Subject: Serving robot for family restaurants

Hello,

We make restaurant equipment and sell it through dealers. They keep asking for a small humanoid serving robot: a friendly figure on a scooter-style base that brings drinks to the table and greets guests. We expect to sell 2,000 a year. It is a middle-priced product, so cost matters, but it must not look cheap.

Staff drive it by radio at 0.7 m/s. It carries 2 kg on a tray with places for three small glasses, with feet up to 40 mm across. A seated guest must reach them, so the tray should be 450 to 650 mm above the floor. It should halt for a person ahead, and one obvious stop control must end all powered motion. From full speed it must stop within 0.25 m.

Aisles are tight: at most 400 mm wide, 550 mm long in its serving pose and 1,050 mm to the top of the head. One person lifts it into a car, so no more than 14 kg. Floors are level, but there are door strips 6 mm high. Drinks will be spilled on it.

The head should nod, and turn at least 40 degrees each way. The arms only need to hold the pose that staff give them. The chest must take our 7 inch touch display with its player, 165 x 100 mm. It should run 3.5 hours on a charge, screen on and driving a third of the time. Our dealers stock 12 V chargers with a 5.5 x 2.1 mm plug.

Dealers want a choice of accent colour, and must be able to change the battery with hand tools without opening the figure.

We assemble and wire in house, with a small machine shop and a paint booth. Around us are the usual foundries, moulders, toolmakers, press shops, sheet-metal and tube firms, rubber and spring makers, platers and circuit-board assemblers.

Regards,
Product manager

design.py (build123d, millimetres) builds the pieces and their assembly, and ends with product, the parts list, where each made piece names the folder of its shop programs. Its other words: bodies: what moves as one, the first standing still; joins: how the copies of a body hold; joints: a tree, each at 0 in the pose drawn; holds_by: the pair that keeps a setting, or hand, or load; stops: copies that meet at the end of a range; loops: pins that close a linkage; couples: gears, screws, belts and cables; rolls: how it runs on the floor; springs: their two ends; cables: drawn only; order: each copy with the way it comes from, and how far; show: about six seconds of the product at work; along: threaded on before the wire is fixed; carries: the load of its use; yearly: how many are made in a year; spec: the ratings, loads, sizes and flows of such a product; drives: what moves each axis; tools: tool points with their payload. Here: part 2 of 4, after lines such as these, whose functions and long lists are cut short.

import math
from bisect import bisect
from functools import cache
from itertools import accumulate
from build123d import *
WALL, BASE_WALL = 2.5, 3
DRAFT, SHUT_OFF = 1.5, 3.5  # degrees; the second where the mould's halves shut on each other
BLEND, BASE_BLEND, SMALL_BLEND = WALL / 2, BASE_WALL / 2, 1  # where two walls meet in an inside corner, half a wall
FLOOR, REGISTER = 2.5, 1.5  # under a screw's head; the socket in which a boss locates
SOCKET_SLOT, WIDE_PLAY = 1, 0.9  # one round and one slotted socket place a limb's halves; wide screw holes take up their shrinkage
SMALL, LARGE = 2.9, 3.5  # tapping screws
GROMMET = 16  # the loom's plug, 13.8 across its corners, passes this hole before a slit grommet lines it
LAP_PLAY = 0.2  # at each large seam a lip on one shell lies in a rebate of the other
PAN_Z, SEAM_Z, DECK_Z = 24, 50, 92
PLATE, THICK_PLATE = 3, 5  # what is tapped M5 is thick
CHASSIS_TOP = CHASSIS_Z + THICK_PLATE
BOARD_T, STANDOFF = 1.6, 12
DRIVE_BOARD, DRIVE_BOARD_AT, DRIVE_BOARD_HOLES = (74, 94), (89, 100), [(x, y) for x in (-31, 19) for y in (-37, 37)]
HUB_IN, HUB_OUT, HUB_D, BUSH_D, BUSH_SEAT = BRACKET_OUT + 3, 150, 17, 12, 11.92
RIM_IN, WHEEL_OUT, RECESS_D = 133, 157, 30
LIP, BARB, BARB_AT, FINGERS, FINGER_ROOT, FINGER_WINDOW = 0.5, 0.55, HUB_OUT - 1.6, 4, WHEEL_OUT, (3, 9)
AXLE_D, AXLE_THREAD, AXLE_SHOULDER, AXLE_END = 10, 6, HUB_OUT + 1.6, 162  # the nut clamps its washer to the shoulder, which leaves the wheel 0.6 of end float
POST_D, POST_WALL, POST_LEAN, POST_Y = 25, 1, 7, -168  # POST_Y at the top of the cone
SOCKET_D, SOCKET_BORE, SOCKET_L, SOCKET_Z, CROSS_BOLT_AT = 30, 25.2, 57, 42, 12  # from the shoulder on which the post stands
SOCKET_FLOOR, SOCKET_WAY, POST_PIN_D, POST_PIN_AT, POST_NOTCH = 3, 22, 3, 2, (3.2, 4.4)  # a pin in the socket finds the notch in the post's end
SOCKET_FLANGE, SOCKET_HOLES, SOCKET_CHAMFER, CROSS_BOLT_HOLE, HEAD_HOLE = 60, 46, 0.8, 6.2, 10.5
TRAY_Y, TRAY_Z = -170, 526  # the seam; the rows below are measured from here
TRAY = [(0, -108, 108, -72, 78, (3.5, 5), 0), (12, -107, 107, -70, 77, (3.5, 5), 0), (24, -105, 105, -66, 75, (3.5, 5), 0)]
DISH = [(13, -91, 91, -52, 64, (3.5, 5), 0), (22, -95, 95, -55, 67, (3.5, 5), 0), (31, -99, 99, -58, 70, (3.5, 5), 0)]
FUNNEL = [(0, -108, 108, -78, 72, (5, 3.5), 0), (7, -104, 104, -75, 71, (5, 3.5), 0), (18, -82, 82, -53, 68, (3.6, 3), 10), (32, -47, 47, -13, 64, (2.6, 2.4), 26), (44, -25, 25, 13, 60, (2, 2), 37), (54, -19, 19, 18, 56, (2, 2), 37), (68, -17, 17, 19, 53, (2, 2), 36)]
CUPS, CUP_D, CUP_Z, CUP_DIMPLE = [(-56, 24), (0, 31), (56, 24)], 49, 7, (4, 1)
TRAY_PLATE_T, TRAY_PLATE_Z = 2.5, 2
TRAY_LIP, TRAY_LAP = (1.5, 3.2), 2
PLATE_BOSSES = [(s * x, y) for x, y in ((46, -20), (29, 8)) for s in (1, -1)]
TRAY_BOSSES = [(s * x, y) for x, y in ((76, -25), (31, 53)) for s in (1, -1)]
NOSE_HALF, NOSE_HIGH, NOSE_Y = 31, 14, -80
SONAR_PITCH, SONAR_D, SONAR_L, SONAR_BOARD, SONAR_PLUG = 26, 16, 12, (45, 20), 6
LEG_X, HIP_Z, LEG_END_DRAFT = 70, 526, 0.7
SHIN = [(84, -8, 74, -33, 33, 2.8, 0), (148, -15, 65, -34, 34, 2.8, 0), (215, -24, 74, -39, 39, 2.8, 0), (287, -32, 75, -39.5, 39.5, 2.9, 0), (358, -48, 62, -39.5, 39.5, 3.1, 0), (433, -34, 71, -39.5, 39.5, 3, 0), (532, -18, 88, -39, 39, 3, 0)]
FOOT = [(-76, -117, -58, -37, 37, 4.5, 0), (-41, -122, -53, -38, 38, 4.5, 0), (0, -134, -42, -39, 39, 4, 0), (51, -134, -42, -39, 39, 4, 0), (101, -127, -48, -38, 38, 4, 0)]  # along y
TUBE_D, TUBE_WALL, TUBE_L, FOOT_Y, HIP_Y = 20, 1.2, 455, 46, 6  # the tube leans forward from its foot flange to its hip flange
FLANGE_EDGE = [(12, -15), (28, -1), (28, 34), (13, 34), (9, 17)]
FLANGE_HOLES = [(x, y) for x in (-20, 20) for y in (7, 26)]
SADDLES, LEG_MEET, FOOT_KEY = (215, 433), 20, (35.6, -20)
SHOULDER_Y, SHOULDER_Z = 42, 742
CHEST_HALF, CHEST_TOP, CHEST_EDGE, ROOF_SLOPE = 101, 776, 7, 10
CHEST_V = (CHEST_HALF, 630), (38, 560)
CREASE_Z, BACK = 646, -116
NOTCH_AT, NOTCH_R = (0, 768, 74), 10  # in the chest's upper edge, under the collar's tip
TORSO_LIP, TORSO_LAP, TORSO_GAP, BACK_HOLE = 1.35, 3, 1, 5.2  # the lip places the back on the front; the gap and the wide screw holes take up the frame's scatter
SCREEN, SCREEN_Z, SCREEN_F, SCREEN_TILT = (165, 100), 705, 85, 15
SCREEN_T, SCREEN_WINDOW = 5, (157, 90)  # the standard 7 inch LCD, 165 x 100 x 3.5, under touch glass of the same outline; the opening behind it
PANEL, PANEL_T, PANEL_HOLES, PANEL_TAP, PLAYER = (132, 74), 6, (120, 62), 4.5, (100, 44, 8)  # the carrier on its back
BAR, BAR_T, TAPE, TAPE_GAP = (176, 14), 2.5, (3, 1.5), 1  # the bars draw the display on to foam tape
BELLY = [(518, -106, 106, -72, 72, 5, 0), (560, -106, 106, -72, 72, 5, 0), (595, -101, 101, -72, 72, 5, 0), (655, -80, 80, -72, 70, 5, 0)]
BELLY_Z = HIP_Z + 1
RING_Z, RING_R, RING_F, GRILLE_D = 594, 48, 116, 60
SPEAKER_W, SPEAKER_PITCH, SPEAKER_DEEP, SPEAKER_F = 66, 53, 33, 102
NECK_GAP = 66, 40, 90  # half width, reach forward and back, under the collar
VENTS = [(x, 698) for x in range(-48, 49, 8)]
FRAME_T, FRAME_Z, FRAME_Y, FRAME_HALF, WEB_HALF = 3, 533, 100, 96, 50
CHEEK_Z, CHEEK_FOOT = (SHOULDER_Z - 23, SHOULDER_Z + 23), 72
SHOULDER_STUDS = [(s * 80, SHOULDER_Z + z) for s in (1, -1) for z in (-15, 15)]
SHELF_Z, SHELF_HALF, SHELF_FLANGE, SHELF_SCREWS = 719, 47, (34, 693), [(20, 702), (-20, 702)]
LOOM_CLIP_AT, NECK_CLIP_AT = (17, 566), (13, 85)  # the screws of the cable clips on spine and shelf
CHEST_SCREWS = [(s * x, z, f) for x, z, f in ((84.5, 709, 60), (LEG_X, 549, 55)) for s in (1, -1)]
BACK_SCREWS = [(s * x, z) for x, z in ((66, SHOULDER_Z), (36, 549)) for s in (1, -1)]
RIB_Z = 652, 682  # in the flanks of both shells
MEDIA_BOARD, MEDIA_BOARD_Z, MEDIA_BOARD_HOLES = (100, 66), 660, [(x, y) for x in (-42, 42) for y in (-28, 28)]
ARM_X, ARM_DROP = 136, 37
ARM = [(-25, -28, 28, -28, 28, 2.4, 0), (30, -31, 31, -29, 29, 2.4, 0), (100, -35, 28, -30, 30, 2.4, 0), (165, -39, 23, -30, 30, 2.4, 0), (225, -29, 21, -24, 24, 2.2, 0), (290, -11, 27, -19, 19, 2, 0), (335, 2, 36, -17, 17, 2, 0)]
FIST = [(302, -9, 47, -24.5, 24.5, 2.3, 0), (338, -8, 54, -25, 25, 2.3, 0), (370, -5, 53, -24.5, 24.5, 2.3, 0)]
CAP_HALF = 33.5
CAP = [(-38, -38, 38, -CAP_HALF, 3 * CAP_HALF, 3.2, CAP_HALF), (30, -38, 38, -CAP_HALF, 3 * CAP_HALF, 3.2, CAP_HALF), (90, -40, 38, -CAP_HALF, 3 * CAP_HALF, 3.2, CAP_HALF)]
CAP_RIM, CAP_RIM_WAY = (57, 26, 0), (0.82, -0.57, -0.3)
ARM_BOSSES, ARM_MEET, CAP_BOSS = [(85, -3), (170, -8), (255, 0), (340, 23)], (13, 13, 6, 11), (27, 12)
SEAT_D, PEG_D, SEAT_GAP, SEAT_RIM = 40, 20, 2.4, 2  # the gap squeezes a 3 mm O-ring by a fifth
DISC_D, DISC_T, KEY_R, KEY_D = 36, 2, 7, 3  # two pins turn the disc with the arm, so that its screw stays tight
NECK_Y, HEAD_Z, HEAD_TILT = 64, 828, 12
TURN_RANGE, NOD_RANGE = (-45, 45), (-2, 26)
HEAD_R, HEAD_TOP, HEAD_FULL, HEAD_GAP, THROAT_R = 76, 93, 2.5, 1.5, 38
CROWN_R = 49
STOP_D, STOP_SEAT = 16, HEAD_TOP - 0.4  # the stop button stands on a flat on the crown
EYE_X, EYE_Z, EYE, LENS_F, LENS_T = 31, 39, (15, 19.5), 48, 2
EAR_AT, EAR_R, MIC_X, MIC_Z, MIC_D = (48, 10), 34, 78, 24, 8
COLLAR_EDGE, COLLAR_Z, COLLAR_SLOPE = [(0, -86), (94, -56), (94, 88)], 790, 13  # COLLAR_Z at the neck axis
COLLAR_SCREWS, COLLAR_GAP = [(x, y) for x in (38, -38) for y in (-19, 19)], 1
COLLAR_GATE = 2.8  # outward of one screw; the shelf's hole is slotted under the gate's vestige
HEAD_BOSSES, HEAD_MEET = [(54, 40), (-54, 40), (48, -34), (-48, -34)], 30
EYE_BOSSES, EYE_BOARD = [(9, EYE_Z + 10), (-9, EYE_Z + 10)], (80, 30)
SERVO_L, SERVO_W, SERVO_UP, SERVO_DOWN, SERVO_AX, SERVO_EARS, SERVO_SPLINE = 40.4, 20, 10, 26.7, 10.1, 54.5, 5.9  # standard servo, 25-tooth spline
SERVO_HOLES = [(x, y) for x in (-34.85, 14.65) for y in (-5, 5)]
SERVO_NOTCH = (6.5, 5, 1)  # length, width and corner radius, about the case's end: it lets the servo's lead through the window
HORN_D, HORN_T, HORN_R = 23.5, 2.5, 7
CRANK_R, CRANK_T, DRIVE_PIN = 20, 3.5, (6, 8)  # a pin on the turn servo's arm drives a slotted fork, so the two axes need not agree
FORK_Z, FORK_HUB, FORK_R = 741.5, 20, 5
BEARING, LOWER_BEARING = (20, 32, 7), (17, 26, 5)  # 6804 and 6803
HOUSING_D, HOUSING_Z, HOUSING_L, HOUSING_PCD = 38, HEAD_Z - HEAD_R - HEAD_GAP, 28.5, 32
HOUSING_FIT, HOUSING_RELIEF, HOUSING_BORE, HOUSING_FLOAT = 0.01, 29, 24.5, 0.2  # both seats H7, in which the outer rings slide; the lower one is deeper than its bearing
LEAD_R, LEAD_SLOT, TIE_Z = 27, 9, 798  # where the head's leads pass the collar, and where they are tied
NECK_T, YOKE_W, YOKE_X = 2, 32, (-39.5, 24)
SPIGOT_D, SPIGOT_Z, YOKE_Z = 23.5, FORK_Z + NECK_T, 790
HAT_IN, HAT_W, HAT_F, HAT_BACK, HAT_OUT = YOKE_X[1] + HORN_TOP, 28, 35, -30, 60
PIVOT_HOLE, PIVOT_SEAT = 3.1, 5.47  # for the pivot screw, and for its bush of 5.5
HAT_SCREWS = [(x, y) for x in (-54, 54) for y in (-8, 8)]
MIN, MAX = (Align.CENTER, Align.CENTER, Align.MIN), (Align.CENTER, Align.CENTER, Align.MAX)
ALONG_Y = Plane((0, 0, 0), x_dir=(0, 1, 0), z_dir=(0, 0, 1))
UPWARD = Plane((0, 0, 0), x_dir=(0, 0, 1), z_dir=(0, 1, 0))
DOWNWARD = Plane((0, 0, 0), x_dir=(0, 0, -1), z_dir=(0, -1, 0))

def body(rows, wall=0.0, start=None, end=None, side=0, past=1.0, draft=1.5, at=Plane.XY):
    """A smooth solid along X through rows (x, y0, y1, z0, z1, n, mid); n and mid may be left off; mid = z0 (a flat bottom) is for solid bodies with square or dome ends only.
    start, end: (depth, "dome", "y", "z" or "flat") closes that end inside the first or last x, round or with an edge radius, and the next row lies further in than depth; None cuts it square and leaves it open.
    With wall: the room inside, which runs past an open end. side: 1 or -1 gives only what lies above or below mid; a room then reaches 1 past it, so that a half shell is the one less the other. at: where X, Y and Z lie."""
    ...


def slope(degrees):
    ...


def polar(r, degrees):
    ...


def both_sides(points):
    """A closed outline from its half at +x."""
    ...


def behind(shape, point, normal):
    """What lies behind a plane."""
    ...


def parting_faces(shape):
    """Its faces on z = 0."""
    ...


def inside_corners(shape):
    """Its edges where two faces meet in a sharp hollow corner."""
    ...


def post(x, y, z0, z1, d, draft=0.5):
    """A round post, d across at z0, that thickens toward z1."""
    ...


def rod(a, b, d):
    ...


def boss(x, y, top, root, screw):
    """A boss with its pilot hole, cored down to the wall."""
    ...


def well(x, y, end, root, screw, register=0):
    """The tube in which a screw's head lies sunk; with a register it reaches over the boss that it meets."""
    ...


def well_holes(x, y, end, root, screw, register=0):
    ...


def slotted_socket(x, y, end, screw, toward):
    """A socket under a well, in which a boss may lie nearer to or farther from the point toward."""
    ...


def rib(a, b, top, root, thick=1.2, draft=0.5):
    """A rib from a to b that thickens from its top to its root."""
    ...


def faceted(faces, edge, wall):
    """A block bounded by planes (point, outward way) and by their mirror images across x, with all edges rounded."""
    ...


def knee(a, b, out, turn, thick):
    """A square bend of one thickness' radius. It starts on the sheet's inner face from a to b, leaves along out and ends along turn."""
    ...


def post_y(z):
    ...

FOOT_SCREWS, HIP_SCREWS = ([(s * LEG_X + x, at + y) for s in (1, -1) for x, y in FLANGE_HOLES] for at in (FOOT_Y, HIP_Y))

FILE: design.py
HUB_CAP_R, FINGER_TIP = RECESS_D / 2 - LIP - 0.1, BARB_AT - 1.7


def hub_cap_gaps():
    """Between fingers and legs, and under the legs."""
    with BuildPart() as gaps:
        for count, wide, end in ((2 * FINGERS, 4, FINGER_ROOT), (FINGERS, 11, HUB_OUT)):
            with BuildSketch(Plane.XY.offset(FINGER_TIP)):
                with PolarLocations(HUB_CAP_R, count, 180 / count):
                    Rectangle(6, wide)
            extrude(amount=end - FINGER_TIP, taper=SHUT_OFF)
    return gaps.part


def make_hub_cap():  # over the axle nut: four fingers snap into the wheel, and four legs between them stand on its floor
    r, top, wall, root, tip = HUB_CAP_R, AXLE_END + 2.5, 1.5, WHEEL_OUT + 3, FINGER_TIP
    with BuildPart() as cap:
        with BuildSketch(Plane.XZ):
            Polygon((0, top), (r - 2.5, top), (r - 0.15, root), (r, BARB_AT), (r + BARB, BARB_AT), (r + BARB - 0.05, BARB_AT - 0.3), (r - 0.1, tip), (r - wall, tip),
                    (r - wall - 0.2, root - 0.2), (r - 3.6, top - wall), (0, top - wall), align=None)
        revolve(axis=Axis.Z)
        add(hub_cap_gaps(), mode=Mode.SUBTRACT)
    return cap.part


# ---------------------------------------------------------------- Post and tray


def bolt_holes():
    """The bolt goes in from the front, under the cover's skirt and through the near walls; its head clamps the post's far wall to the socket's."""
    return [rod((0, SOCKET_D, CROSS_BOLT_AT), (0, 0, CROSS_BOLT_AT), CROSS_BOLT_HOLE), rod((0, 0, CROSS_BOLT_AT), (0, -SOCKET_D, CROSS_BOLT_AT), HEAD_HOLE)]


def make_post_socket():  # for 25 mm tube and one M6 bolt
    with BuildPart() as socket:
        Cylinder(SOCKET_D / 2, SOCKET_L, align=MIN)
        Cylinder(SOCKET_BORE / 2, SOCKET_L, align=MIN, mode=Mode.SUBTRACT)
        chamfer(socket.edges().group_by(Axis.Z)[-1].sort_by(SortBy.RADIUS)[0], SOCKET_CHAMFER)
        Cylinder(SOCKET_D / 2, SOCKET_FLOOR, align=MAX)
        Cylinder(SOCKET_WAY / 2, SOCKET_FLOOR, align=MAX, mode=Mode.SUBTRACT)
        add([*bolt_holes(), rod((0, 0, POST_PIN_AT), (0, SOCKET_D, POST_PIN_AT), POST_PIN_D)], mode=Mode.SUBTRACT)
    return socket.part


def make_socket_flange():
    with BuildPart() as flange:
        with BuildSketch():
            RectangleRounded(SOCKET_FLANGE, SOCKET_FLANGE, 6)
            Circle(SOCKET_D / 2 + 0.45, mode=Mode.SUBTRACT)
            with GridLocations(SOCKET_HOLES, SOCKET_HOLES, 2, 2):
                Circle(2.75, mode=Mode.SUBTRACT)
        extrude(amount=PLATE)
    return flange.part


POST_L = (TRAY_Z + TRAY_PLATE_Z - TRAY_PLATE_T - SOCKET_Z) / math.cos(math.radians(POST_LEAN))
POST_TOP_Y = post_y(TRAY_Z) - TRAY_Y


def make_post():  # its top is mitred to lie level
    with BuildPart() as tube:
        with BuildSketch():
            Circle(POST_D / 2)
            Circle(POST_D / 2 - POST_WALL, mode=Mode.SUBTRACT)
        extrude(amount=POST_L + 5)
        split(bisect_by=Plane((0, 0, POST_L), z_dir=(0, -slope(POST_LEAN), -1)))
        add(bolt_holes(), mode=Mode.SUBTRACT)
        with BuildSketch(Plane.XZ):
            SlotOverall(2 * POST_NOTCH[1], POST_NOTCH[0], rotation=90)
        extrude(amount=POST_D, dir=(0, 1, 0), mode=Mode.SUBTRACT)
    return tube.part


def make_tray_plate():
    with BuildPart() as plate:
        with BuildSketch(Plane.XY.offset(TRAY_PLATE_Z - TRAY_PLATE_T)) as flat:
            Polygon(*both_sides([(16, POST_TOP_Y - 15), (55, -22), (34, 15)]), align=None)
            fillet(flat.vertices(), 6)
            for spots, d in (([(0, POST_TOP_Y)], 16), ([(0, -5)], 24), (PLATE_BOSSES, 3.4)):
                with Locations(*spots):
                    Circle(d / 2, mode=Mode.SUBTRACT)
        extrude(amount=TRAY_PLATE_T)
    return plate.part


def tray_nose(wall, side):
    """The bulge that holds the range sensor."""
    with BuildPart() as nose:
        with BuildSketch():
            with Locations((0, NOSE_Y + 14)):
                RectangleRounded(2 * (NOSE_HALF - wall), 2 * (14 - wall), 9 - wall)
        extrude(amount=side * (NOSE_HIGH - wall), taper=3)
        fillet(nose.edges().group_by(Axis.Z)[-1 if side > 0 else 0], 5 - wall)
    return nose.part


def sonar_ports():
    return [rod((x, NOSE_Y - 2, 0), (x, NOSE_Y + 5, 0), SONAR_D + 0.2) for x in (-SONAR_PITCH / 2, SONAR_PITCH / 2)]


def sonar_ribs(side):
    face = NOSE_Y + 0.5 + SONAR_L
    return [rib((0, NOSE_Y + 1), (0, face - 0.2), 0, side * NOSE_HIGH), *[rib((x, face + BOARD_T + 0.2), (x, face + 7), 0, side * NOSE_HIGH * 3) for x in (-20, 20)]]


def tray_skin(wall):
    with BuildPart() as skin:
        add(body(TRAY, wall, end=(5, "flat"), past=0, draft=0, at=UPWARD))
        add(tray_nose(wall, 1))
        add(body(DISH, -wall, start=(3, "flat"), draft=0, at=UPWARD), mode=Mode.SUBTRACT)
        add([post(x, y, CUP_Z - wall, DISH[0][0] + 0.5 - wall, CUP_D - 3 + 1.7 * wall, 15) for x, y in CUPS], mode=Mode.SUBTRACT)
        fillet(skin.edges(Select.LAST).group_by(Axis.Z)[0], BLEND + wall)  # the cups' floors
    return skin.part


def tray_band(outer, inner):
    """A strip along the seam, between two depths under the skin."""
    return parting_faces(tray_skin(outer)) - parting_faces(tray_skin(inner))


def make_tray_top():
    with BuildPart() as top:
        add(tray_skin(0))
        with BuildPart(mode=Mode.SUBTRACT) as room:
            add(tray_skin(WALL))
            cups = room.edges().filter_by(GeomType.CIRCLE).sort_by(SortBy.RADIUS)[-len(CUPS):]
            fillet(cups + room.faces().sort_by(Axis.Z)[-1].inner_wires().edges(), BLEND)  # behind the edges of cups and dish
            add([boss(x, y, 0, DISH[0][0], SMALL) for x, y in TRAY_BOSSES] + sonar_ribs(1), mode=Mode.SUBTRACT)
            add([boss(x, y, TRAY_PLATE_Z, DISH[0][0], SMALL) for x, y in PLATE_BOSSES], mode=Mode.SUBTRACT)
        extrude(tray_band(TRAY_LIP[0] - LAP_PLAY, TRAY_LIP[1] + LAP_PLAY), amount=TRAY_LAP + LAP_PLAY, dir=(0, 0, 1), mode=Mode.SUBTRACT)
        add(sonar_ports() + [post(x, y, CUP_Z - CUP_DIMPLE[1], CUP_Z, CUP_DIMPLE[0], 10) for x, y in CUPS], mode=Mode.SUBTRACT)
    return top.part


def funnel_skin(wall):
    return body(FUNNEL, wall, end=(4, "flat"), past=0, draft=0, at=DOWNWARD) + tray_nose(wall, -1)


def make_tray_underside():
    low = -FUNNEL[-1][0]
    with BuildPart() as under:
        add(funnel_skin(0))
        with BuildPart(mode=Mode.SUBTRACT):
            add(funnel_skin(WALL))
            add([well(x, y, 0, -40, SMALL) for x, y in TRAY_BOSSES] + sonar_ribs(-1), mode=Mode.SUBTRACT)
        extrude(parting_faces(under.part) & tray_band(*TRAY_LIP), amount=TRAY_LAP, dir=(0, 0, 1))  # it rises inside the top, so that drips run past the seam
        add([hole for x, y in TRAY_BOSSES for hole in well_holes(x, y, 0, -40, SMALL)] + sonar_ports(), mode=Mode.SUBTRACT)
        add(post(0, post_y(TRAY_Z + low - 3) - TRAY_Y, low - 1, low + 2 * WALL, POST_D + 1.7, 0), mode=Mode.SUBTRACT)
    return under.part


# ---------------------------------------------------------------- Legs: x up, y back, z toward the left leg's inner side


TUBE_MIDDLE = (FOOT_Y + HIP_Y) / 2, (CHASSIS_TOP + FRAME_Z) / 2
TUBE_LEAN = math.degrees(math.atan2(FOOT_Y - HIP_Y, FRAME_Z - CHASSIS_TOP - THICK_PLATE))


def tube_y(z):
    return TUBE_MIDDLE[0] - (z - TUBE_MIDDLE[1]) * slope(TUBE_LEAN)


LEG_BOSSES = [(105, -35), (336, -22), (500, 52), *[(x + 13, round(tube_y(x + 13)) + y) for x in SADDLES for y in (-17, 17)]]


def make_leg_tube():
    with BuildPart() as tube:
        with BuildSketch():
            Circle(TUBE_D / 2)
            Circle(TUBE_D / 2 - TUBE_WALL, mode=Mode.SUBTRACT)
        extrude(amount=TUBE_L)
    return tube.part


def make_leg_flange():  # four M5
    with BuildPart() as flange:
        with BuildSketch() as flat:
            Polygon(*both_sides(FLANGE_EDGE), align=None)
            fillet(flat.vertices(), 5)
            Circle(TUBE_D / 2 + 0.4, mode=Mode.SUBTRACT)
            with Locations(*FLANGE_HOLES):
                Circle(2.5, mode=Mode.SUBTRACT)
        extrude(amount=THICK_PLATE)
    return flange.part


def leg_skin(wall, side):
    with BuildPart() as skin:
        add(body(SHIN, wall, side=side))
        add(body(FOOT, wall, start=(24, "z"), end=(14, "z"), side=side, at=ALONG_Y))
        fillet(inside_corners(skin.part).sort_by(Axis.X)[-1], BLEND + wall)  # the ankle
    return skin.part


def leg_ends(shape, side):
    """Cut to length at sole and hip."""
    return behind(behind(shape, (DECK_Z + 0.1, 0, 0), (-1, 0, side * slope(LEG_END_DRAFT))), (HIP_Z, 0, 0), (1, 0, side * slope(LEG_END_DRAFT)))


def leg_half(side, fittings):
    with BuildPart() as half:
        add(leg_skin(0, side))
        with BuildPart(mode=Mode.SUBTRACT):
            add(leg_skin(WALL, side))
            add([rib((x, -70), (x, 110), 0, side * 45) for x in SADDLES] + fittings, mode=Mode.SUBTRACT)
        add([rod((x - 4, tube_y(x - 4), 0), (x + 4, tube_y(x + 4), 0), TUBE_D - 0.08) for x in SADDLES], mode=Mode.SUBTRACT)  # saddles for the tube
    return leg_ends(half.part, side)


@cache
def make_left_leg_outer():
    return leg_half(-1, [boss(x, y, -LEG_MEET, -45, LARGE) for x, y in LEG_BOSSES])


@cache
def make_left_leg_inner():
    at_foot, at_knee, *others = LEG_BOSSES
    registers = {at: 0 if at in others else REGISTER for at in LEG_BOSSES}
    wells = [well(*at, -LEG_MEET, 45, LARGE, register) for at, register in registers.items()]
    with BuildPart() as half:
        add(leg_half(1, wells))
        add([behind(w, (0, 0, 0), (0, 0, 1)) for w in wells])
        add([hole for at in LEG_BOSSES for hole in well_holes(*at, -LEG_MEET, 45, LARGE, REGISTER if at == at_knee else 0)], mode=Mode.SUBTRACT)
        add([post(*at, -LEG_MEET, FLOOR - LEG_MEET, LARGE + WIDE_PLAY, 0) for at in (at_foot, *others)], mode=Mode.SUBTRACT)
        add(slotted_socket(*at_foot, -LEG_MEET, LARGE, at_knee), mode=Mode.SUBTRACT)
    return half.part


def make_right_leg_outer():
    return mirror(make_left_leg_outer(), Plane.XY)


def make_right_leg_inner():
    return mirror(make_left_leg_inner(), Plane.XY)


# ---------------------------------------------------------------- Torso: x across, y up, z forward

SCREEN_PLANE = Plane((0, SCREEN_Z, SCREEN_F), x_dir=(1, 0, 0), z_dir=(0, slope(SCREEN_TILT), 1))
SPEAKER_SCREWS = [(a * SPEAKER_PITCH / 2, RING_Z + b * SPEAKER_PITCH / 2) for a in (1, -1) for b in (1, -1)]
FRAME_BACK = SHOULDER_Y - FRAME_Y - FRAME_T


def torso_skin(wall, side):
    (x0, y0), (x1, y1) = CHEST_V
    lean = side * slope(DRAFT)
    faces = [((x0, 0, 0), (1, 0, lean)), ((x0, y0, 0), (y0 - y1, x1 - x0, (x0 - x1 + y0 - y1) * lean)), ((0, y1, 0), (0, -1, 2 * lean)), ((0, 0, -side * 30), (0, 0, -side))]
    if side > 0:
        crease = (0, CREASE_Z, SCREEN_F + (SCREEN_Z - CREASE_Z) * slope(SCREEN_TILT))
        faces += [((0, CHEST_TOP, 0), (0, 1, slope(ROOF_SLOPE))), (crease, (0, slope(SCREEN_TILT), 1)), (crease, (0, -slope(2), 1))]
    else:  # the back
        faces += [((0, CHEST_TOP, 0), (0, 1, -slope(1))), ((0, 0, BACK), (0, 0, -1)), ((0, 680, BACK), (0, -slope(14), -1)), ((76, 0, BACK), (1, 0, -0.8))]
    with BuildPart() as skin:
        add(behind(faceted(faces, CHEST_EDGE, wall), (0, 0, -side * bool(wall)), (0, 0, -side)))
        add(behind(body(BELLY, wall, side=side, at=ALONG_Y), (0, BELLY_Z + wall, 0), (0, -1, side * slope(1))))
        fillet(inside_corners(skin.part), BLEND + wall)
        if wall:  # round the belly's floor
            fillet(skin.faces().sort_by(Axis.Y)[0].edges().filter_by(GeomType.LINE, reverse=True), BLEND)
        if side > 0:
            with BuildSketch(Plane((0, RING_Z, 0), x_dir=(0, 1, 0), z_dir=(1, 0, 0))) as ring:  # round the speaker
                Polygon((0, 55), (RING_R + 1.3 - wall, 55), (RING_R - wall, RING_F - 10 - wall / 2), (RING_R - 9 - wall / 2, RING_F - wall), (0, RING_F - wall), align=None)
                fillet([v for v in ring.vertices() if v.X > 1 and v.Y > 60], 7 - wall)
            revolve(axis=Axis((0, RING_Z, 0), (0, 0, 1)))
            fillet(inside_corners(skin.part), SMALL_BLEND + wall / 2)
            with Locations(NOTCH_AT):
                Sphere(NOTCH_R + wall, rotation=(45, 0, 0), mode=Mode.SUBTRACT)
    return skin.part


def torso_notches(side):
    """Openings that reach the parting: neck, shoulders and hips."""
    wide, forward, back = NECK_GAP
    with BuildPart() as notches:
        with BuildSketch(Plane.XZ.offset(15 - CHEST_TOP)):
            Ellipse(wide, forward if side > 0 else back)
        extrude(amount=-20)
        add([rod((s * (CHEST_HALF - 5), SHOULDER_Z, 0), (s * (CHEST_HALF + 2), SHOULDER_Z, 0), SEAT_D + 2) for s in (1, -1)])
        if side > 0:
            with BuildSketch(Plane.XZ.offset(3 - BELLY_Z)):
                with Locations((LEG_X, SHOULDER_Y - HIP_Y), (-LEG_X, SHOULDER_Y - HIP_Y)):
                    Polygon(*both_sides([(28.8 + 42 * slope(SHUT_OFF), -40), (28.8, 2), (12.5, 16)]), align=None)
            extrude(amount=-8)
    return notches.part


def screen_cut(size, deep, centred):
    """A pocket in the tilted chest, whose walls follow the mould's pull, with draft; it is centred on the screen at that depth."""
    high = 12
    with BuildPart() as pocket:
        for rise in (0, high):
            with BuildSketch(SCREEN_PLANE.offset(rise - deep)):
                with Locations((0, (deep - rise - centred) * slope(SCREEN_TILT))):
                    RectangleRounded(size[0] + 2 * rise * slope(0.7), size[1] + 2 * rise * slope(0.7), 1.5 + rise * slope(0.7))
        loft(ruled=True)
    return pocket.part


LEDGE, LEDGE_T = SCREEN_T + TAPE_GAP, 1.8
SCREEN_POCKET = SCREEN[0] + 0.6, SCREEN[1] + 0.6 + SCREEN_T * slope(SCREEN_TILT)


def screen_pocket(grow):
    """The room for the display, or that room grown into the plastic round it."""
    pocket = screen_cut([size + 2 * grow for size in SCREEN_POCKET], LEDGE + grow, SCREEN_T / 2)
    return pocket.fillet(LEDGE_T / 2, pocket.faces().sort_by(Axis(SCREEN_PLANE.origin, SCREEN_PLANE.z_dir))[0].edges())


def make_torso_front():
    back_of_panel = SCREEN_PLANE.offset(-SCREEN_T - PANEL_T)
    with BuildPart() as front:
        add(torso_skin(0, 1))
        with BuildPart(mode=Mode.SUBTRACT) as room:
            add(torso_skin(WALL, 1))
            add(screen_pocket(LEDGE_T), mode=Mode.SUBTRACT)  # walls and ledge of the display's pocket
            fillet(room.edges(Select.NEW), SMALL_BLEND)
            add([boss(x, y, f, f + 28, LARGE) for x, y, f in CHEST_SCREWS] + [boss(x, y, SPEAKER_F, RING_F, SMALL) for x, y in SPEAKER_SCREWS], mode=Mode.SUBTRACT)
            for x in (-84, 84):  # pads for the screen's bars
                for v in (-PANEL_HOLES[1] / 2, PANEL_HOLES[1] / 2):
                    y = back_of_panel.from_local_coords((0, v, 0)).Y
                    add(behind(rib((x, y - 7), (x, y + 7), 60, 105), back_of_panel.origin, -back_of_panel.z_dir), mode=Mode.SUBTRACT)
            add([rib((s * 95.8, y), (s * 103, y), 4, 100) for s in (1, -1) for y in RIB_Z], mode=Mode.SUBTRACT)
        add(torso_notches(1), mode=Mode.SUBTRACT)
        extrude((parting_faces(front.part) & torso_skin(TORSO_LIP, 1)).faces(), amount=TORSO_LAP, dir=(0, 0, -1))
        add(screen_pocket(0), mode=Mode.SUBTRACT)
        with BuildSketch(SCREEN_PLANE.offset(-LEDGE + 0.5)):
            RectangleRounded(*SCREEN_WINDOW, 1.5)
        extrude(amount=LEDGE_T + 2, dir=(0, 0, -1), mode=Mode.SUBTRACT)
        add(post(0, RING_Z, RING_F - 4, RING_F + 1, GRILLE_D + 0.3, 0), mode=Mode.SUBTRACT)
    return front.part


def make_torso_back():
    with BuildPart() as back:
        add(torso_skin(0, -1))
        with BuildPart(mode=Mode.SUBTRACT):
            add(torso_skin(WALL, -1))
            add([well(x, y, FRAME_BACK, BACK if y > 600 else -76, 4) for x, y in BACK_SCREWS], mode=Mode.SUBTRACT)
            add([rib((s * 92, y), (s * 103, y), -6, BACK) for s in (1, -1) for y in RIB_Z], mode=Mode.SUBTRACT)
        add(torso_notches(-1), mode=Mode.SUBTRACT)
        split(bisect_by=Plane.XY.offset(-TORSO_GAP), keep=Keep.BOTTOM)
        extrude(parting_faces(behind(torso_skin(TORSO_LIP - LAP_PLAY, 1), (0, 0, 0), (0, 0, -1))), amount=TORSO_GAP + TORSO_LAP, dir=(0, 0, -1), mode=Mode.SUBTRACT)
        add([post(x, y, FRAME_BACK, FRAME_BACK - FLOOR, BACK_HOLE, 0) for x, y in BACK_SCREWS], mode=Mode.SUBTRACT)
        add([hole for x, y in BACK_SCREWS for hole in well_holes(x, y, FRAME_BACK, BACK - 1 if y > 600 else -76, 4)], mode=Mode.SUBTRACT)
        with BuildSketch(Plane.XY.offset(BACK)):
            with Locations(*VENTS):
                SlotOverall(22, 3, rotation=90)
        extrude(amount=WALL, mode=Mode.SUBTRACT)
    return back.part


def make_speaker_grille():  # trapped between the chest and the speaker's gasket
    r, step = GRILLE_D / 2, RING_F - WALL
    with BuildPart() as grille:
        with BuildSketch(Plane.XZ):
            Polygon((0, RING_F - 0.5), (r, RING_F - 0.5), (r, step), (r + 2.4, step), (r + 2.6, SPEAKER_F + 1.2), (r + 0.8, SPEAKER_F + 1.2), (r + 0.6, step - 1.8), (r - 2, step - 1.8), (r - 2, step), (0, step), align=None)
        revolve(axis=Axis.Z)
        add([rib(Vector(polar(r + 1.4, 45)) + Vector(polar(v, 135)), Vector(polar(r + 8, 45)) + Vector(polar(v, 135)), SPEAKER_F + 6, SPEAKER_F + 1.2) for v in (-4.1, 4.1)])  # a fork round one speaker boss
        with BuildSketch(Plane.XY.offset(step)):
            Circle(1.1)
            for ring in range(1, 6):
                with PolarLocations(4.9 * ring, 6 * ring):
                    Circle(1.1)
        extrude(amount=WALL, mode=Mode.SUBTRACT)
    return grille.part


def make_screen_bar():
    with BuildPart() as bar:
        with BuildSketch():
            RectangleRounded(*BAR, 2)
            with GridLocations(PANEL_HOLES[0], 0, 2, 1):
                Circle(1.7, mode=Mode.SUBTRACT)
        extrude(amount=BAR_T)
    return bar.part


MEDIA_STANDOFFS = [(-x, MEDIA_BOARD_Z + y) for x, y in MEDIA_BOARD_HOLES]

def make_torso_frame():  # hip plate and spine in one blank; the neck shelf rests in the notch at its top; z up, y back
    t, start = FRAME_T, FRAME_Y - FRAME_T
    low, wing, notch = FRAME_Z + 2 * t, FRAME_HALF - 2 * t, SHELF_HALF + 0.2
    belly_x, belly_z, belly_f = CHEST_SCREWS[2]
    belly_y = SHOULDER_Y - belly_f
    with BuildPart() as frame:
        with BuildSketch(Plane.XZ.offset(-FRAME_Y)):  # spine
            Polygon(*both_sides([(WEB_HALF, low), (WEB_HALF, 680), (74, CHEEK_Z[0]), (wing, CHEEK_Z[0]), (wing, CHEEK_Z[1]), (62, CHEEK_Z[1]), (notch, SHELF_Z + 4), (notch, SHELF_Z - t)]), align=None)
            with Locations((0, MEDIA_BOARD_Z - 3)):
                RectangleRounded(56, 56, 12, mode=Mode.SUBTRACT)
            for spots, d in (([(0, 597)], 44), (BACK_SCREWS, 5.4), (MEDIA_STANDOFFS, 4.2), ([LOOM_CLIP_AT, *SHELF_SCREWS], 4.4), (SHOULDER_STUDS, 4.2)):
                with Locations(*spots):
                    Circle(d / 2, mode=Mode.SUBTRACT)
        extrude(amount=t, dir=(0, 1, 0))
        add(knee((-WEB_HALF, FRAME_Y, low), (WEB_HALF, FRAME_Y, low), (0, 0, -1), (0, -1, 0), t))
        with BuildSketch(Plane.XY.offset(FRAME_Z)):  # hip plate
            Polygon(*both_sides([(belly_x + 12, belly_y + 2 * t), (99, 8), (99, 40), (WEB_HALF, 78), (WEB_HALF, start)]), align=None)
            for spots, d in (([(LEG_X, HIP_Y), (-LEG_X, HIP_Y)], GROMMET), (HIP_SCREWS, 5.5), ([(0, 42)], 64)):
                with Locations(*spots):
                    Circle(d / 2, mode=Mode.SUBTRACT)
        extrude(amount=t, dir=(0, 0, 1))
        for s in (1, -1):  # tabs for the chest
            add(knee((s * belly_x - 12, belly_y + 2 * t, FRAME_Z + t), (s * belly_x + 12, belly_y + 2 * t, FRAME_Z + t), (0, -1, 0), (0, 0, 1), t))
            with Locations((s * belly_x, belly_y + t / 2, low)):
                Box(24, t, belly_z + 7 - low, align=MIN)
            add(rod((s * belly_x, belly_y, belly_z), (s * belly_x, belly_y + t, belly_z), 4), mode=Mode.SUBTRACT)
    return frame.part


@cache
def make_left_shoulder_bracket():  # the arm is screwed to it on the bench; its two studs then go through the spine
    t, wing, face, (low, high) = FRAME_T, FRAME_HALF - 2 * FRAME_T, FRAME_Y - FRAME_T, CHEEK_Z
    x, z, f = CHEST_SCREWS[0]
    tab = SHOULDER_Y - f
    with BuildPart() as bracket:
        with BuildSketch(Plane.YZ.offset(FRAME_HALF - t)):  # cheek
            Polygon((face - t, low), (face - t, high), (SHOULDER_Y - 22, high), (tab + 2 * t, z + 10), (tab + 2 * t, z - 10), (5, z - 10), (28, low), align=None)
            with Locations((SHOULDER_Y, SHOULDER_Z)):
                Circle(PEG_D / 2 + 0.15, mode=Mode.SUBTRACT)
        extrude(amount=t, dir=(1, 0, 0))
        add(knee((wing, face, low), (wing, face, high), (1, 0, 0), (0, -1, 0), t))
        with Locations(((wing + CHEEK_FOOT) / 2, face + t / 2, SHOULDER_Z)):  # foot
            Box(wing - CHEEK_FOOT, t, high - low)
        add([rod((u, face, v), (u, FRAME_Y, v), 4) for u, v in SHOULDER_STUDS[:2]], mode=Mode.SUBTRACT)
        add(knee((FRAME_HALF - t, tab + 2 * t, z - 10), (FRAME_HALF - t, tab + 2 * t, z + 10), (0, -1, 0), (-1, 0, 0), t))
        with Locations((wing - 7, tab + t / 2, z)):  # tab for the chest
            Box(14, t, 20)
        add(rod((x, tab, z), (x, tab + t, z), 4), mode=Mode.SUBTRACT)
    return bracket.part


def make_right_shoulder_bracket():
    return mirror(make_left_shoulder_bracket(), Plane.YZ)


def make_neck_shelf():  # servo, collar and head are built on it on the bench; its two ears then rest on the spine
    t, (half, low), under = FRAME_T, SHELF_FLANGE, SHELF_Z - FRAME_T
    bend, rear = FRAME_Y - 2 * t, FRAME_Y + t
    with BuildPart() as shelf:
        with BuildSketch(Plane.XY.offset(under)):
            Polygon(*both_sides([(SHELF_HALF - 3, NECK_Y - 28), (SHELF_HALF, NECK_Y - 25), (SHELF_HALF, rear), (half + t, rear), (half + t, bend - t / 2), (half, bend - t / 2), (half, bend)]), align=None)
            with Locations(NECK_CLIP_AT):
                Circle(2.2, mode=Mode.SUBTRACT)
            with Locations((0, NECK_Y)):
                with Locations((SERVO_AX - SERVO_L / 2, 0)):
                    Rectangle(SERVO_L + 0.5, SERVO_W + 0.5, mode=Mode.SUBTRACT)
                with Locations((SERVO_AX, 0)):
                    RectangleRounded(*SERVO_NOTCH, mode=Mode.SUBTRACT)
                for spots, d in ((SERVO_HOLES, 3), (COLLAR_SCREWS, 4)):
                    with Locations(*spots):
                        Circle(d / 2, mode=Mode.SUBTRACT)
                with Locations(Vector(COLLAR_SCREWS[1]) + (COLLAR_GATE / 2, 0)):
                    SlotCenterToCenter(COLLAR_GATE, 4, mode=Mode.SUBTRACT)
        extrude(amount=t, dir=(0, 0, 1))
        add(knee((-half, bend, under), (half, bend, under), (0, 1, 0), (0, 0, -1), t))
        with Locations((0, FRAME_Y - t / 2, low)):
            Box(2 * half, t, under - t - low, align=MIN)
        add([rod((x, FRAME_Y - t, z), (x, FRAME_Y, z), 5.4) for x, z in SHELF_SCREWS], mode=Mode.SUBTRACT)
    return shelf.part


# ---------------------------------------------------------------- Arms: x toward the fist, y up, z toward the left arm's inner side

SEAT_Z, PEG_Z = ARM_X - FRAME_HALF - SEAT_GAP, ARM_X - FRAME_HALF + FRAME_T + 0.05
CAP_MEET = -12


def arm_skin(wall, side):
    with BuildPart() as skin:
        add(body(ARM, wall, start=(26, "dome"), side=side))
        add(body(FIST, wall, start=(24, "dome"), end=(24, "dome"), side=side))
        if side > 0:  # seat and peg of the shoulder
            add([post(0, 0, SEAT_Z - wall, 2, SEAT_D - 2 * wall, 1), post(0, 0, PEG_Z - wall, SEAT_Z - wall - 1, PEG_D - 2 * wall - 0.1)])
    return skin.part


@cache
def make_left_arm_outer():
    with BuildPart() as half:
        add(arm_skin(0, -1))
        with BuildPart(mode=Mode.SUBTRACT):
            add(arm_skin(WALL, -1))
            add([boss(x, y, -meet, -34, SMALL) for (x, y), meet in zip(ARM_BOSSES, ARM_MEET)] + [rib((x, -45), (x, 45), -8, -34) for x in (125, 210)], mode=Mode.SUBTRACT)
        add([post(*CAP_BOSS, -14, -34, 2.2 * SMALL + 1, 0), post(0, 0, -20, -34, 4.3, 0)], mode=Mode.SUBTRACT)  # for the cap's boss and pin
    return half.part


ARM_WELLS = [*[(x, y, -meet) for (x, y), meet in zip(ARM_BOSSES, ARM_MEET)], (*CAP_BOSS, CAP_MEET)]


@cache
def make_left_arm_inner():
    at_shoulder, *others, at_fist, for_cap = ARM_WELLS
    wells = [well(*at, 34, SMALL, 0 if at in others else REGISTER) for at in ARM_WELLS]
    with BuildPart() as half:
        add(arm_skin(0, 1))
        with BuildPart(mode=Mode.SUBTRACT):
            add(arm_skin(WALL, 1))
            add(wells + [rib((x, -45), (x, 45), 8, 34) for x in (125, 210)] + [post(0, 0, PEG_Z - 17, PEG_Z, 8.6)], mode=Mode.SUBTRACT)
            add([rib(polar(3, a), polar(SEAT_D / 2 - 1.5, a), PEG_Z - 16, PEG_Z) for a in range(0, 360, 60)], mode=Mode.SUBTRACT)  # tie the peg to the seat
        add([behind(w, (0, 0, 0), (0, 0, 1)) for w in wells])
        with BuildSketch(Plane.XY.offset(SEAT_Z)):  # this rim takes a sideways push off the O-ring
            Circle(SEAT_D / 2)
            Circle(SEAT_D / 2 - 2, mode=Mode.SUBTRACT)
        extrude(amount=SEAT_RIM)
        add([post(x, 0, PEG_Z + DISC_T - 0.2, PEG_Z - 1, KEY_D) for x in (-KEY_R, KEY_R)])
        add([hole for at in ARM_WELLS for hole in well_holes(*at, 34, SMALL, REGISTER if at in (at_shoulder, for_cap) else 0)] + [post(0, 0, PEG_Z, PEG_Z - 18, 3.4, -0.6)], mode=Mode.SUBTRACT)
        add([post(x, y, z, z + FLOOR, SMALL + WIDE_PLAY, 0) for x, y, z in (*others, at_fist)], mode=Mode.SUBTRACT)
        add(slotted_socket(*at_fist, SMALL, at_shoulder), mode=Mode.SUBTRACT)
    return half.part


def make_right_arm_outer():
    return mirror(make_left_arm_outer(), Plane.XY)


def make_right_arm_inner():
    return mirror(make_left_arm_inner(), Plane.XY)


def make_shoulder_disc():  # rubs on the inside of the shoulder bracket's cheek
    with BuildPart() as disc:
        with BuildSketch():
            Circle(DISC_D / 2)
            Circle(2.25, mode=Mode.SUBTRACT)
            with Locations((-KEY_R, 0), (KEY_R, 0)):
                Circle(KEY_D / 2 + 0.15, mode=Mode.SUBTRACT)
        extrude(amount=DISC_T)
    return disc.part


def cap_skin(wall):
    return body(CAP, wall, start=(38, "dome"), side=-1)


@cache
def make_left_shoulder_cap():
    with BuildPart() as cap:
        add(cap_skin(0))
        with BuildPart(mode=Mode.SUBTRACT):
            add(cap_skin(WALL))
            add([boss(*CAP_BOSS, CAP_MEET, -CAP_HALF, SMALL), post(0, 0, -24, -CAP_HALF, 4)], mode=Mode.SUBTRACT)
        split(bisect_by=Plane(CAP_RIM, z_dir=CAP_RIM_WAY), keep=Keep.BOTTOM)
    return cap.part


def make_right_shoulder_cap():
    return mirror(make_left_shoulder_cap(), Plane.XY)


# ---------------------------------------------------------------- Neck: z up from the floor, on the neck's axis


def collar_skin(wall):
    with BuildPart() as skin:
        with BuildSketch(Plane.XY.offset(COLLAR_Z - 35)) as plan:
            Polygon(*both_sides(COLLAR_EDGE), align=None)
            fillet(plan.vertices(), 38)
            if wall:
                offset(amount=-wall)
        extrude(amount=62, taper=7)
        split(bisect_by=Plane((0, 0, COLLAR_Z - wall), z_dir=(0, slope(COLLAR_SLOPE), -1)))
        fillet(skin.faces().sort_by(Axis.Z)[-1].edges(), 5 - wall)
        with Locations((0, 0, HEAD_Z)):
            Sphere(HEAD_R + HEAD_GAP + wall, mode=Mode.SUBTRACT)  # the bowl in which the head turns
    return skin.part


def under_collar():
    """What the torso's top takes up."""
    seam, top = SHOULDER_Y - NECK_Y, CHEST_TOP + COLLAR_GAP
    with BuildPart() as roof:
        with BuildSketch(Plane.YZ):
            Polygon((seam - 110, top - 110 * slope(ROOF_SLOPE)), (seam, top), (140, top), (140, SHELF_Z - 44), (seam - 110, SHELF_Z - 44), align=None)
        extrude(amount=150, both=True)
    return roof.part


COLLAR_FLOOR, BEARING_Z = HOUSING_Z - FLOOR, HOUSING_Z + HOUSING_L - BEARING[2]
HOUSING_SCREWS = [polar(HOUSING_PCD / 2, 120 * k) for k in range(3)]


def make_collar():
    bowl = HEAD_R + HEAD_GAP
    with BuildPart() as collar:
        add(collar_skin(0))
        with BuildPart(mode=Mode.SUBTRACT) as room:
            add(collar_skin(WALL))
            bowl_edges = room.faces().filter_by(GeomType.SPHERE).edges()
            fillet([edge for edge in bowl_edges if edge.bounding_box().min.Z > COLLAR_Z - 20], BLEND)
        add(under_collar(), mode=Mode.SUBTRACT)
        with BuildPart() as under:  # the bowl, its floor and its legs
            with Locations((0, 0, HEAD_Z)):
                Sphere(bowl + WALL)
            add(under_collar(), mode=Mode.INTERSECT)
            add([post(0, 0, COLLAR_FLOOR, COLLAR_FLOOR + 10, HOUSING_D + 2 * WALL, 1)] + [post(x, y, SHELF_Z, COLLAR_FLOOR + 20, 2.4 * LARGE, 1) for x, y in COLLAR_SCREWS])
            fillet(inside_corners(under.part), SMALL_BLEND)
            with Locations((0, 0, HEAD_Z)):
                Sphere(bowl, mode=Mode.SUBTRACT)
        add([post(0, 0, HOUSING_Z, BEARING_Z, HOUSING_D + 0.2, 1), post(0, 0, COLLAR_FLOOR - 1, BEARING_Z, HOUSING_BORE, 0)], mode=Mode.SUBTRACT)  # the pocket centres the housing
        add([post(x, y, COLLAR_FLOOR, HOUSING_Z, 3.4, 0) for x, y in HOUSING_SCREWS], mode=Mode.SUBTRACT)
        add([post(x, y, SHELF_Z, SHELF_Z + 14, 2.8, -0.6) for x, y in COLLAR_SCREWS] + [post(x, y, SHELF_Z + 14, BEARING_Z, 5) for x, y in COLLAR_SCREWS], mode=Mode.SUBTRACT)
        with BuildSketch(Plane.XY.offset(COLLAR_FLOOR - 1)):  # the head's leads turn with the neck in this slot
            SlotArc(Edge.make_circle(LEAD_R, Plane.XY, *TURN_RANGE), LEAD_SLOT)
        extrude(amount=14, mode=Mode.SUBTRACT)
    return collar.part


NECK_TAP, SPIGOT_L, SPIGOT_FIT, SPIGOT_WAIST = 8, YOKE_Z - SPIGOT_Z, 0.005, 19.4
SPIGOT_STEPS = HOUSING_Z + LOWER_BEARING[2] - SPIGOT_Z, BEARING_Z - SPIGOT_Z, BEARING_Z + BEARING[2] - SPIGOT_Z
SPACER_D, SPACER_BORE, SPACER_L = 20, LOWER_BEARING[0] + 0.1, HOUSING_Z - SPIGOT_Z - 0.1


def tapped_hole(x, y, end, way):
    return [post(x, y, end, end + way * NECK_TAP, 3, 0), post(x, y, end, end + way * (NECK_TAP + 2), 2.5, 0)]


def make_bearing_housing():
    with BuildPart() as housing:
        Cylinder(HOUSING_D / 2, HOUSING_L, align=MIN)
        Cylinder((LOWER_BEARING[1] + HOUSING_FIT) / 2, LOWER_BEARING[2] + HOUSING_FLOAT, align=MIN, mode=Mode.SUBTRACT)
        with Locations((0, 0, HOUSING_L)):
            Cylinder((BEARING[1] + HOUSING_FIT) / 2, BEARING[2], align=MAX, mode=Mode.SUBTRACT)
        chamfer(housing.edges().group_by(Axis.Z)[0] + housing.edges().group_by(Axis.Z)[-1], 0.4)
        with Locations((0, 0, HOUSING_L)):
            Cylinder(HOUSING_RELIEF / 2, BEARING[2] + 2, align=MAX, mode=Mode.SUBTRACT)
        Cylinder(HOUSING_BORE / 2, HOUSING_L, align=MIN, mode=Mode.SUBTRACT)
        add([hole for x, y in HOUSING_SCREWS for hole in tapped_hole(x, y, 0, 1)], mode=Mode.SUBTRACT)
    return housing.part


def make_neck_spigot():  # both seats k5, with a waist between them; two M3 in each end
    lower, upper, head = SPIGOT_STEPS
    small, waist, large, r = (d / 2 for d in (LOWER_BEARING[0] + SPIGOT_FIT, SPIGOT_WAIST, BEARING[0] + SPIGOT_FIT, SPIGOT_D))
    with BuildPart() as spigot:
        with BuildSketch(Plane.XZ):
            Polygon((0, 0), (small, 0), (small, lower), (waist, lower), (waist, upper - 1), (large, upper), (large, head), (r, head), (r, SPIGOT_L), (0, SPIGOT_L), align=None)
        revolve(axis=Axis.Z)
        chamfer(spigot.edges().group_by(Axis.Z)[0] + spigot.edges().group_by(Axis.Z)[-1], 0.4)
        add([hole for s in (1, -1) for hole in tapped_hole(0, s * FORK_R, 0, 1) + tapped_hole(0, s * HORN_R, SPIGOT_L, -1)], mode=Mode.SUBTRACT)
    return spigot.part


def make_bearing_spacer():  # between the fork and the lower bearing's inner ring
    return make_ring(SPACER_BORE, SPACER_D, SPACER_L)


def make_neck_fork():
    with BuildPart() as fork:
        with BuildSketch():
            Circle(FORK_HUB / 2)
            with Locations((-CRANK_R / 2 - 1, 0)):
                SlotCenterToCenter(CRANK_R + 2, DRIVE_PIN[0] + 7)
            with Locations((-CRANK_R, 0)):
                SlotCenterToCenter(4, DRIVE_PIN[0] + 0.2, mode=Mode.SUBTRACT)
            with Locations((0, -FORK_R), (0, FORK_R)):
                Circle(1.6, mode=Mode.SUBTRACT)
        extrude(amount=NECK_T)
    return fork.part


def make_neck_yoke():
    t, half, (left, right) = NECK_T, YOKE_W / 2, YOKE_X
    low = YOKE_Z + 2 * t
    with BuildPart() as yoke:
        with BuildSketch(Plane.XY.offset(YOKE_Z)):
            with Locations(((left + right) / 2, 0)):
                Rectangle(right - left - 4 * t, YOKE_W)
            with Locations((0, -HORN_R), (0, HORN_R)):
                Circle(1.7, mode=Mode.SUBTRACT)
        extrude(amount=t)
        add([knee((x - s * 2 * t, -half, YOKE_Z + t), (x - s * 2 * t, half, YOKE_Z + t), (s, 0, 0), (0, 0, 1), t) for x, s in ((left, -1), (right, 1))])
        for x, top in ((left, HEAD_Z + 10), (right - t, HEAD_Z + 41)):
            with BuildSketch(Plane.YZ.offset(x)) as cheek:
                Polygon((-half, low), (half, low), (half, top), (-half, top), align=None)
                fillet(cheek.vertices().group_by(Axis.Y)[-1], 8)
                with Locations((0, HEAD_Z)):
                    if x == left:
                        Circle(PIVOT_HOLE / 2, mode=Mode.SUBTRACT)
                    else:
                        with Locations((0, SERVO_L / 2 - SERVO_AX)):
                            Rectangle(SERVO_W + 0.5, SERVO_L + 0.5, mode=Mode.SUBTRACT)
                        with Locations((0, -SERVO_AX)):
                            RectangleRounded(*SERVO_NOTCH, rotation=90, mode=Mode.SUBTRACT)
                        with Locations(*[(v, -u) for u, v in SERVO_HOLES]):
                            Circle(1.5, mode=Mode.SUBTRACT)
            extrude(amount=t, dir=(1, 0, 0))
    return yoke.part


# ---------------------------------------------------------------- Head: x across, y up, z forward


def make_head_bracket():
    t, half = NECK_T, HAT_W / 2
    with BuildPart() as hat:
        with Locations((0, 0, HAT_BACK)):
            Box(2 * (HAT_IN - t), HAT_W, t, align=MAX)
        for s in (1, -1):
            add(knee((s * (HAT_IN - t), -half, HAT_BACK), (s * (HAT_IN - t), half, HAT_BACK), (s, 0, 0), (0, 0, 1), t))
            with Locations((s * (HAT_IN + t / 2), 0, HAT_BACK + t)):
                Box(t, HAT_W, HAT_F - HAT_BACK - 3 * t, align=MIN)
            add(knee((s * (HAT_IN + t), -half, HAT_F - 2 * t), (s * (HAT_IN + t), half, HAT_F - 2 * t), (0, 0, 1), (s, 0, 0), t))
            with Locations((s * (HAT_IN + 2 * t + HAT_OUT) / 2, 0, HAT_F)):
                Box(HAT_OUT - HAT_IN - 2 * t, HAT_W, t, align=MAX)
        add([post(x, y, HAT_F - t, HAT_F, 3.4, 0) for x, y in HAT_SCREWS], mode=Mode.SUBTRACT)
        add([rod((x, y, 0), (x + t, y, 0), d) for x, y, d in ((HAT_IN, 0, 6.5), (HAT_IN, HORN_R, 3.2), (HAT_IN, -HORN_R, 3.2), (-HAT_IN - t, 0, PIVOT_SEAT))], mode=Mode.SUBTRACT)
    return hat.part


def skull(wall, turn=360):
    """A ball below the nod axis, a fuller dome above it."""
    r, top = HEAD_R - wall, HEAD_TOP - wall
    reach = lambda a: (math.cos(a) ** HEAD_FULL + math.sin(a) ** HEAD_FULL) ** (-1 / HEAD_FULL)
    dome = [(r * reach(a) * math.cos(a), top * reach(a) * math.sin(a)) for a in (k * math.pi / 12 for k in range(6))]
    with BuildPart() as ball:
        with BuildSketch():
            with BuildLine():
                Spline(*dome, (0, top), tangents=((0, 1), (-1, 0)))
                Line((0, top), (0, -r))
                RadiusArc((0, -r), (r, 0), -r)
            make_face()
        revolve(axis=Axis((0, 0, 0), (0, -math.copysign(1, turn), 0)), revolution_arc=abs(turn))
    return ball.part


def head_skin(wall, side):
    with BuildPart() as skin:
        add(skull(wall, side * 180))
        for s in (1, -1):  # ears
            ear = Solid.make_sphere(EAR_R - wall, Plane((s * EAR_AT[0], EAR_AT[1], 0), x_dir=(-s, 0, 0), z_dir=(0, 1, 0)))
            add(behind(behind(ear, (0, 0, 0), (0, 0, -side)), (s * (EAR_AT[0] + 12), 0, 0), (-s, 0, 0)))
        if side > 0:  # nose
            tip, bridge, r = Vector(0, 3, 69), Vector(0, 48, 62), 13 - wall
            with BuildSketch(Plane(tip, x_dir=bridge - tip, z_dir=(-1, 0, 0))):
                with BuildLine():
                    ThreePointArc((-r, 0), polar(-r, 50), polar(r, -80))
                    Polyline(polar(r, -80), (45, wall - 5.2), (45, 0), (-r, 0))
                make_face()
            revolve(axis=Axis(tip, bridge - tip))
    return skin.part


def head_notches():
    """Openings on the parting: crown, throat and microphones."""
    mics = [rod((s * 70, MIC_Z, 0), (s * 86, MIC_Z, 0), MIC_D + 0.06) for s in (1, -1)]
    return [rod((0, 68, 0), (0, HEAD_TOP + 2, 0), 2 * CROWN_R), rod((0, -HEAD_R - 2, 0), (0, -58, 0), 2 * THROAT_R), *mics]


def eye_plugs(grow, start=LENS_F):
    """Ovals of four arcs that narrow toward the front."""
    a, b = (size + 0.6 + grow for size in EYE)
    small = 13 + grow
    large = ((b - small) ** 2 + a * a - small * small) / (2 * (a - small))
    meet = Vector(0, b - small) + Vector(large - a, b - small).normalized() * small
    with BuildPart() as plugs:
        for x in (-EYE_X, EYE_X):
            with BuildSketch(Plane((x, EYE_Z, start))):
                with BuildLine():
                    for s in (1, -1):
                        ThreePointArc((meet.X, s * meet.Y), (0, s * b), (-meet.X, s * meet.Y))
                        ThreePointArc((s * meet.X, meet.Y), (s * a, 0), (s * meet.X, -meet.Y))
                make_face()
            extrude(amount=HEAD_R + 2 - start, dir=(0, 0, 1), taper=2)
    return plugs.part


def crown_ledge(side):
    """It catches the crown's flange when the stop button is struck."""
    y = CROWN_Z - CROWN_FLANGE[1] - 1.1
    return rib((-20, y), (20, y), side * 40, side * 60, 1.6)


def make_face_shell():
    with BuildPart() as face:
        add(head_skin(0, 1))
        with BuildPart(mode=Mode.SUBTRACT):
            add(head_skin(WALL, 1))
            for spots, top in ((HEAD_BOSSES, HEAD_MEET), (HAT_SCREWS, HAT_F), (EYE_BOSSES, LENS_F)):
                add([boss(x, y, top, 84, SMALL) for x, y in spots], mode=Mode.SUBTRACT)
            add(crown_ledge(1), mode=Mode.SUBTRACT)
        add(head_notches(), mode=Mode.SUBTRACT)
        add(eye_plugs(0.15), mode=Mode.SUBTRACT)
    return face.part


def make_head_back():
    wells = [well(x, y, HEAD_MEET, -60, SMALL, REGISTER) for x, y in HEAD_BOSSES]
    with BuildPart() as back:
        add(head_skin(0, -1))
        with BuildPart(mode=Mode.SUBTRACT):
            add(head_skin(WALL, -1))
            add(wells + [crown_ledge(-1)], mode=Mode.SUBTRACT)
        add([behind(w, (0, 0, 0), (0, 0, -1)) for w in wells])
        add(head_notches() + [hole for x, y in HEAD_BOSSES for hole in well_holes(x, y, HEAD_MEET, -60, SMALL, REGISTER)], mode=Mode.SUBTRACT)
    return back.part


CROWN_Z, CROWN_FLANGE = 72.6, (CROWN_R + 2.5, 1.6)  # top, radius and thickness of the flange that lies under the shells


def make_crown():  # z up
    r = CROWN_R - 0.05
    with BuildPart() as crown:
        with Locations(Rot(90, 0, 0)):
            add(skull(0))
        add(post(0, 0, CROWN_Z, HEAD_TOP + 1, 2 * r, -1), mode=Mode.INTERSECT)
        add(post(0, 0, CROWN_Z, CROWN_Z - CROWN_FLANGE[1], 2 * CROWN_FLANGE[0], 0))
        with BuildPart(mode=Mode.SUBTRACT):
            with Locations(Rot(90, 0, 0)):
                add(skull(LENS_T))
            add(post(0, 0, CROWN_Z - 2, HEAD_TOP, 2 * (r - LENS_T), -2), mode=Mode.INTERSECT)
        fillet(inside_corners(crown.part), SMALL_BLEND)
        add(post(0, 0, STOP_SEAT - WALL, STOP_SEAT - 0.6, 26))  # the stop button's seat
        add([post(0, 0, STOP_SEAT, HEAD_TOP + 1, 40, 0), post(0, 0, STOP_SEAT - WALL - 1, STOP_SEAT + 0.5, STOP_D + 0.2, 0)], mode=Mode.SUBTRACT)
    return crown.part


BRIDGE = 2 * EYE_X, 2 * EYE[1] + 4


def lens_cups(wall):
    return eye_plugs(-wall, LENS_F - 2 * bool(wall)) & skull(wall, 180)


def make_eye_lenses():  # both lenses on one hidden bridge
    with BuildPart() as lenses:
        with BuildSketch(Plane.XY.offset(LENS_F)):
            with Locations((0, EYE_Z)):
                Rectangle(*BRIDGE)
        extrude(amount=-LENS_T)
        add(behind(eye_plugs(SMALL_BLEND + 0.3, LENS_F - LENS_T), (0, 0, LENS_F), (0, 0, 1)))
        add(lens_cups(0))
        add(lens_cups(LENS_T), mode=Mode.SUBTRACT)
        fillet([edge for edge in inside_corners(lenses.part) if edge.center().Z > LENS_F - 0.1], SMALL_BLEND)
        add([post(x, y, LENS_F - LENS_T, LENS_F, SMALL + 0.4, 0) for x, y in EYE_BOSSES], mode=Mode.SUBTRACT)
    return lenses.part


# ---------------------------------------------------------------- Circuit boards


def bare_board(size, holes):
    with BuildPart() as board:
        with BuildSketch():
            RectangleRounded(*size, 3)
            with Locations(*holes):
                Circle(1.6, mode=Mode.SUBTRACT)
        extrude(amount=BOARD_T)
    return board.part


EYE_BOARD_HOLES = [(x, y - EYE_Z) for x, y in EYE_BOSSES]


def make_drive_board():
    return bare_board(DRIVE_BOARD, DRIVE_BOARD_HOLES)


def make_media_board():
    return bare_board(MEDIA_BOARD, MEDIA_BOARD_HOLES)


def make_eye_board():
    return bare_board(EYE_BOARD, EYE_BOARD_HOLES)


# ---------------------------------------------------------------- Bought parts

HEADS = {"TAPPING": {2.9: (5.5, 2.4), 3.5: (6.6, 2.9), 4.2: (8, 3.5)}, "ISO7045": {3: (5.6, 2.4)}, "ISO7380": {3: (5.7, 1.65), 4: (7.6, 2.2), 5: (9.5, 2.75)}, "ISO4762": {6: (10, 6)}}


def make_screw(standard, d, length):
    wide, high = HEADS[standard][d]
    r = wide / 2
    tip = [(0.1 * d, -length), (d / 2, 0.8 * d - length)] if standard == "TAPPING" else [(0.38 * d, -length), (d / 2, 0.12 * d - length)]
    crown = {"ISO4762": [(r, 0.9 * high), (0.9 * r, high)], "ISO7380": [(r, 0.15 * high), (0.8 * r, 0.6 * high), (0.4 * r, high)]}.get(standard, [(r, 0.5 * high), (0.6 * r, high)])
    with BuildPart() as screw:
        with BuildSketch(Plane.XZ):
            Polygon((0, -length), *tip, (d / 2, 0), (r, 0), *crown, (0, high), align=None)
        revolve(axis=Axis.Z)
        with BuildSketch(Plane.XY.offset(high)):
            if standard in ("TAPPING", "ISO7045"):
                Rectangle(d, 0.22 * d)
                Rectangle(0.22 * d, d)
            else:
                RegularPolygon(0.31 * d, 6, major_radius=False)
        extrude(amount=-0.55 * high, mode=Mode.SUBTRACT)
    return screw.part


def make_ring(bore, outside, high):
    """A washer, a standoff or a bearing's ring."""
    with BuildPart() as ring:
        Cylinder(outside / 2, high, align=MIN)
        Cylinder(bore / 2, high, align=MIN, mode=Mode.SUBTRACT)
    return ring.part


def make_nut(d, flats, high, with_insert=0):
    with BuildPart() as nut:
        with BuildSketch():
            RegularPolygon(flats / 2, 6, major_radius=False)
        extrude(amount=high)
        if with_insert:
            Cylinder(0.45 * flats, with_insert, align=MIN)
        Cylinder(d / 2, 3 * high, align=MIN, mode=Mode.SUBTRACT)
    return nut.part


def make_set_screw():
    with BuildPart() as screw:
        Cylinder(2, 5, align=MAX)
        chamfer(screw.edges().group_by(Axis.Z)[0], 0.45)
        with BuildSketch():
            RegularPolygon(1, 6, major_radius=False)
        extrude(amount=-2, mode=Mode.SUBTRACT)
    return screw.part


def make_flange_nut():  # M8, DIN 6923; its teeth are left off
    with BuildPart() as nut:
        add([make_nut(8, 13, 8), make_ring(8, 17.9, 1.2)])
    return nut.part


def make_stud():  # M4, self-clinching
    with BuildPart() as stud:
        Cylinder(2, 12, align=MIN)
        chamfer(stud.edges().group_by(Axis.Z)[-1], 0.45)
    return stud.part


def make_post_pin():
    with BuildPart() as pin:
        with BuildSketch(Plane.XZ):
            Polygon((0, -5), (1.15, -5), (POST_PIN_D / 2, -4.1), (POST_PIN_D / 2, 0), (2.6, 0), (1.6, 1.4), (0, 1.8), align=None)
        revolve(axis=Axis.Z)
    return pin.part


SHOULDER_SCREWS = {6: (5, 0.8, 9.5, 3.86, 2.4, 10, 4.5), 8: (6, 1, 11, 4.58, 2.6, 13, 5.5)}  # ISO 7379: thread, its pitch and length, neck, its length, head, its height
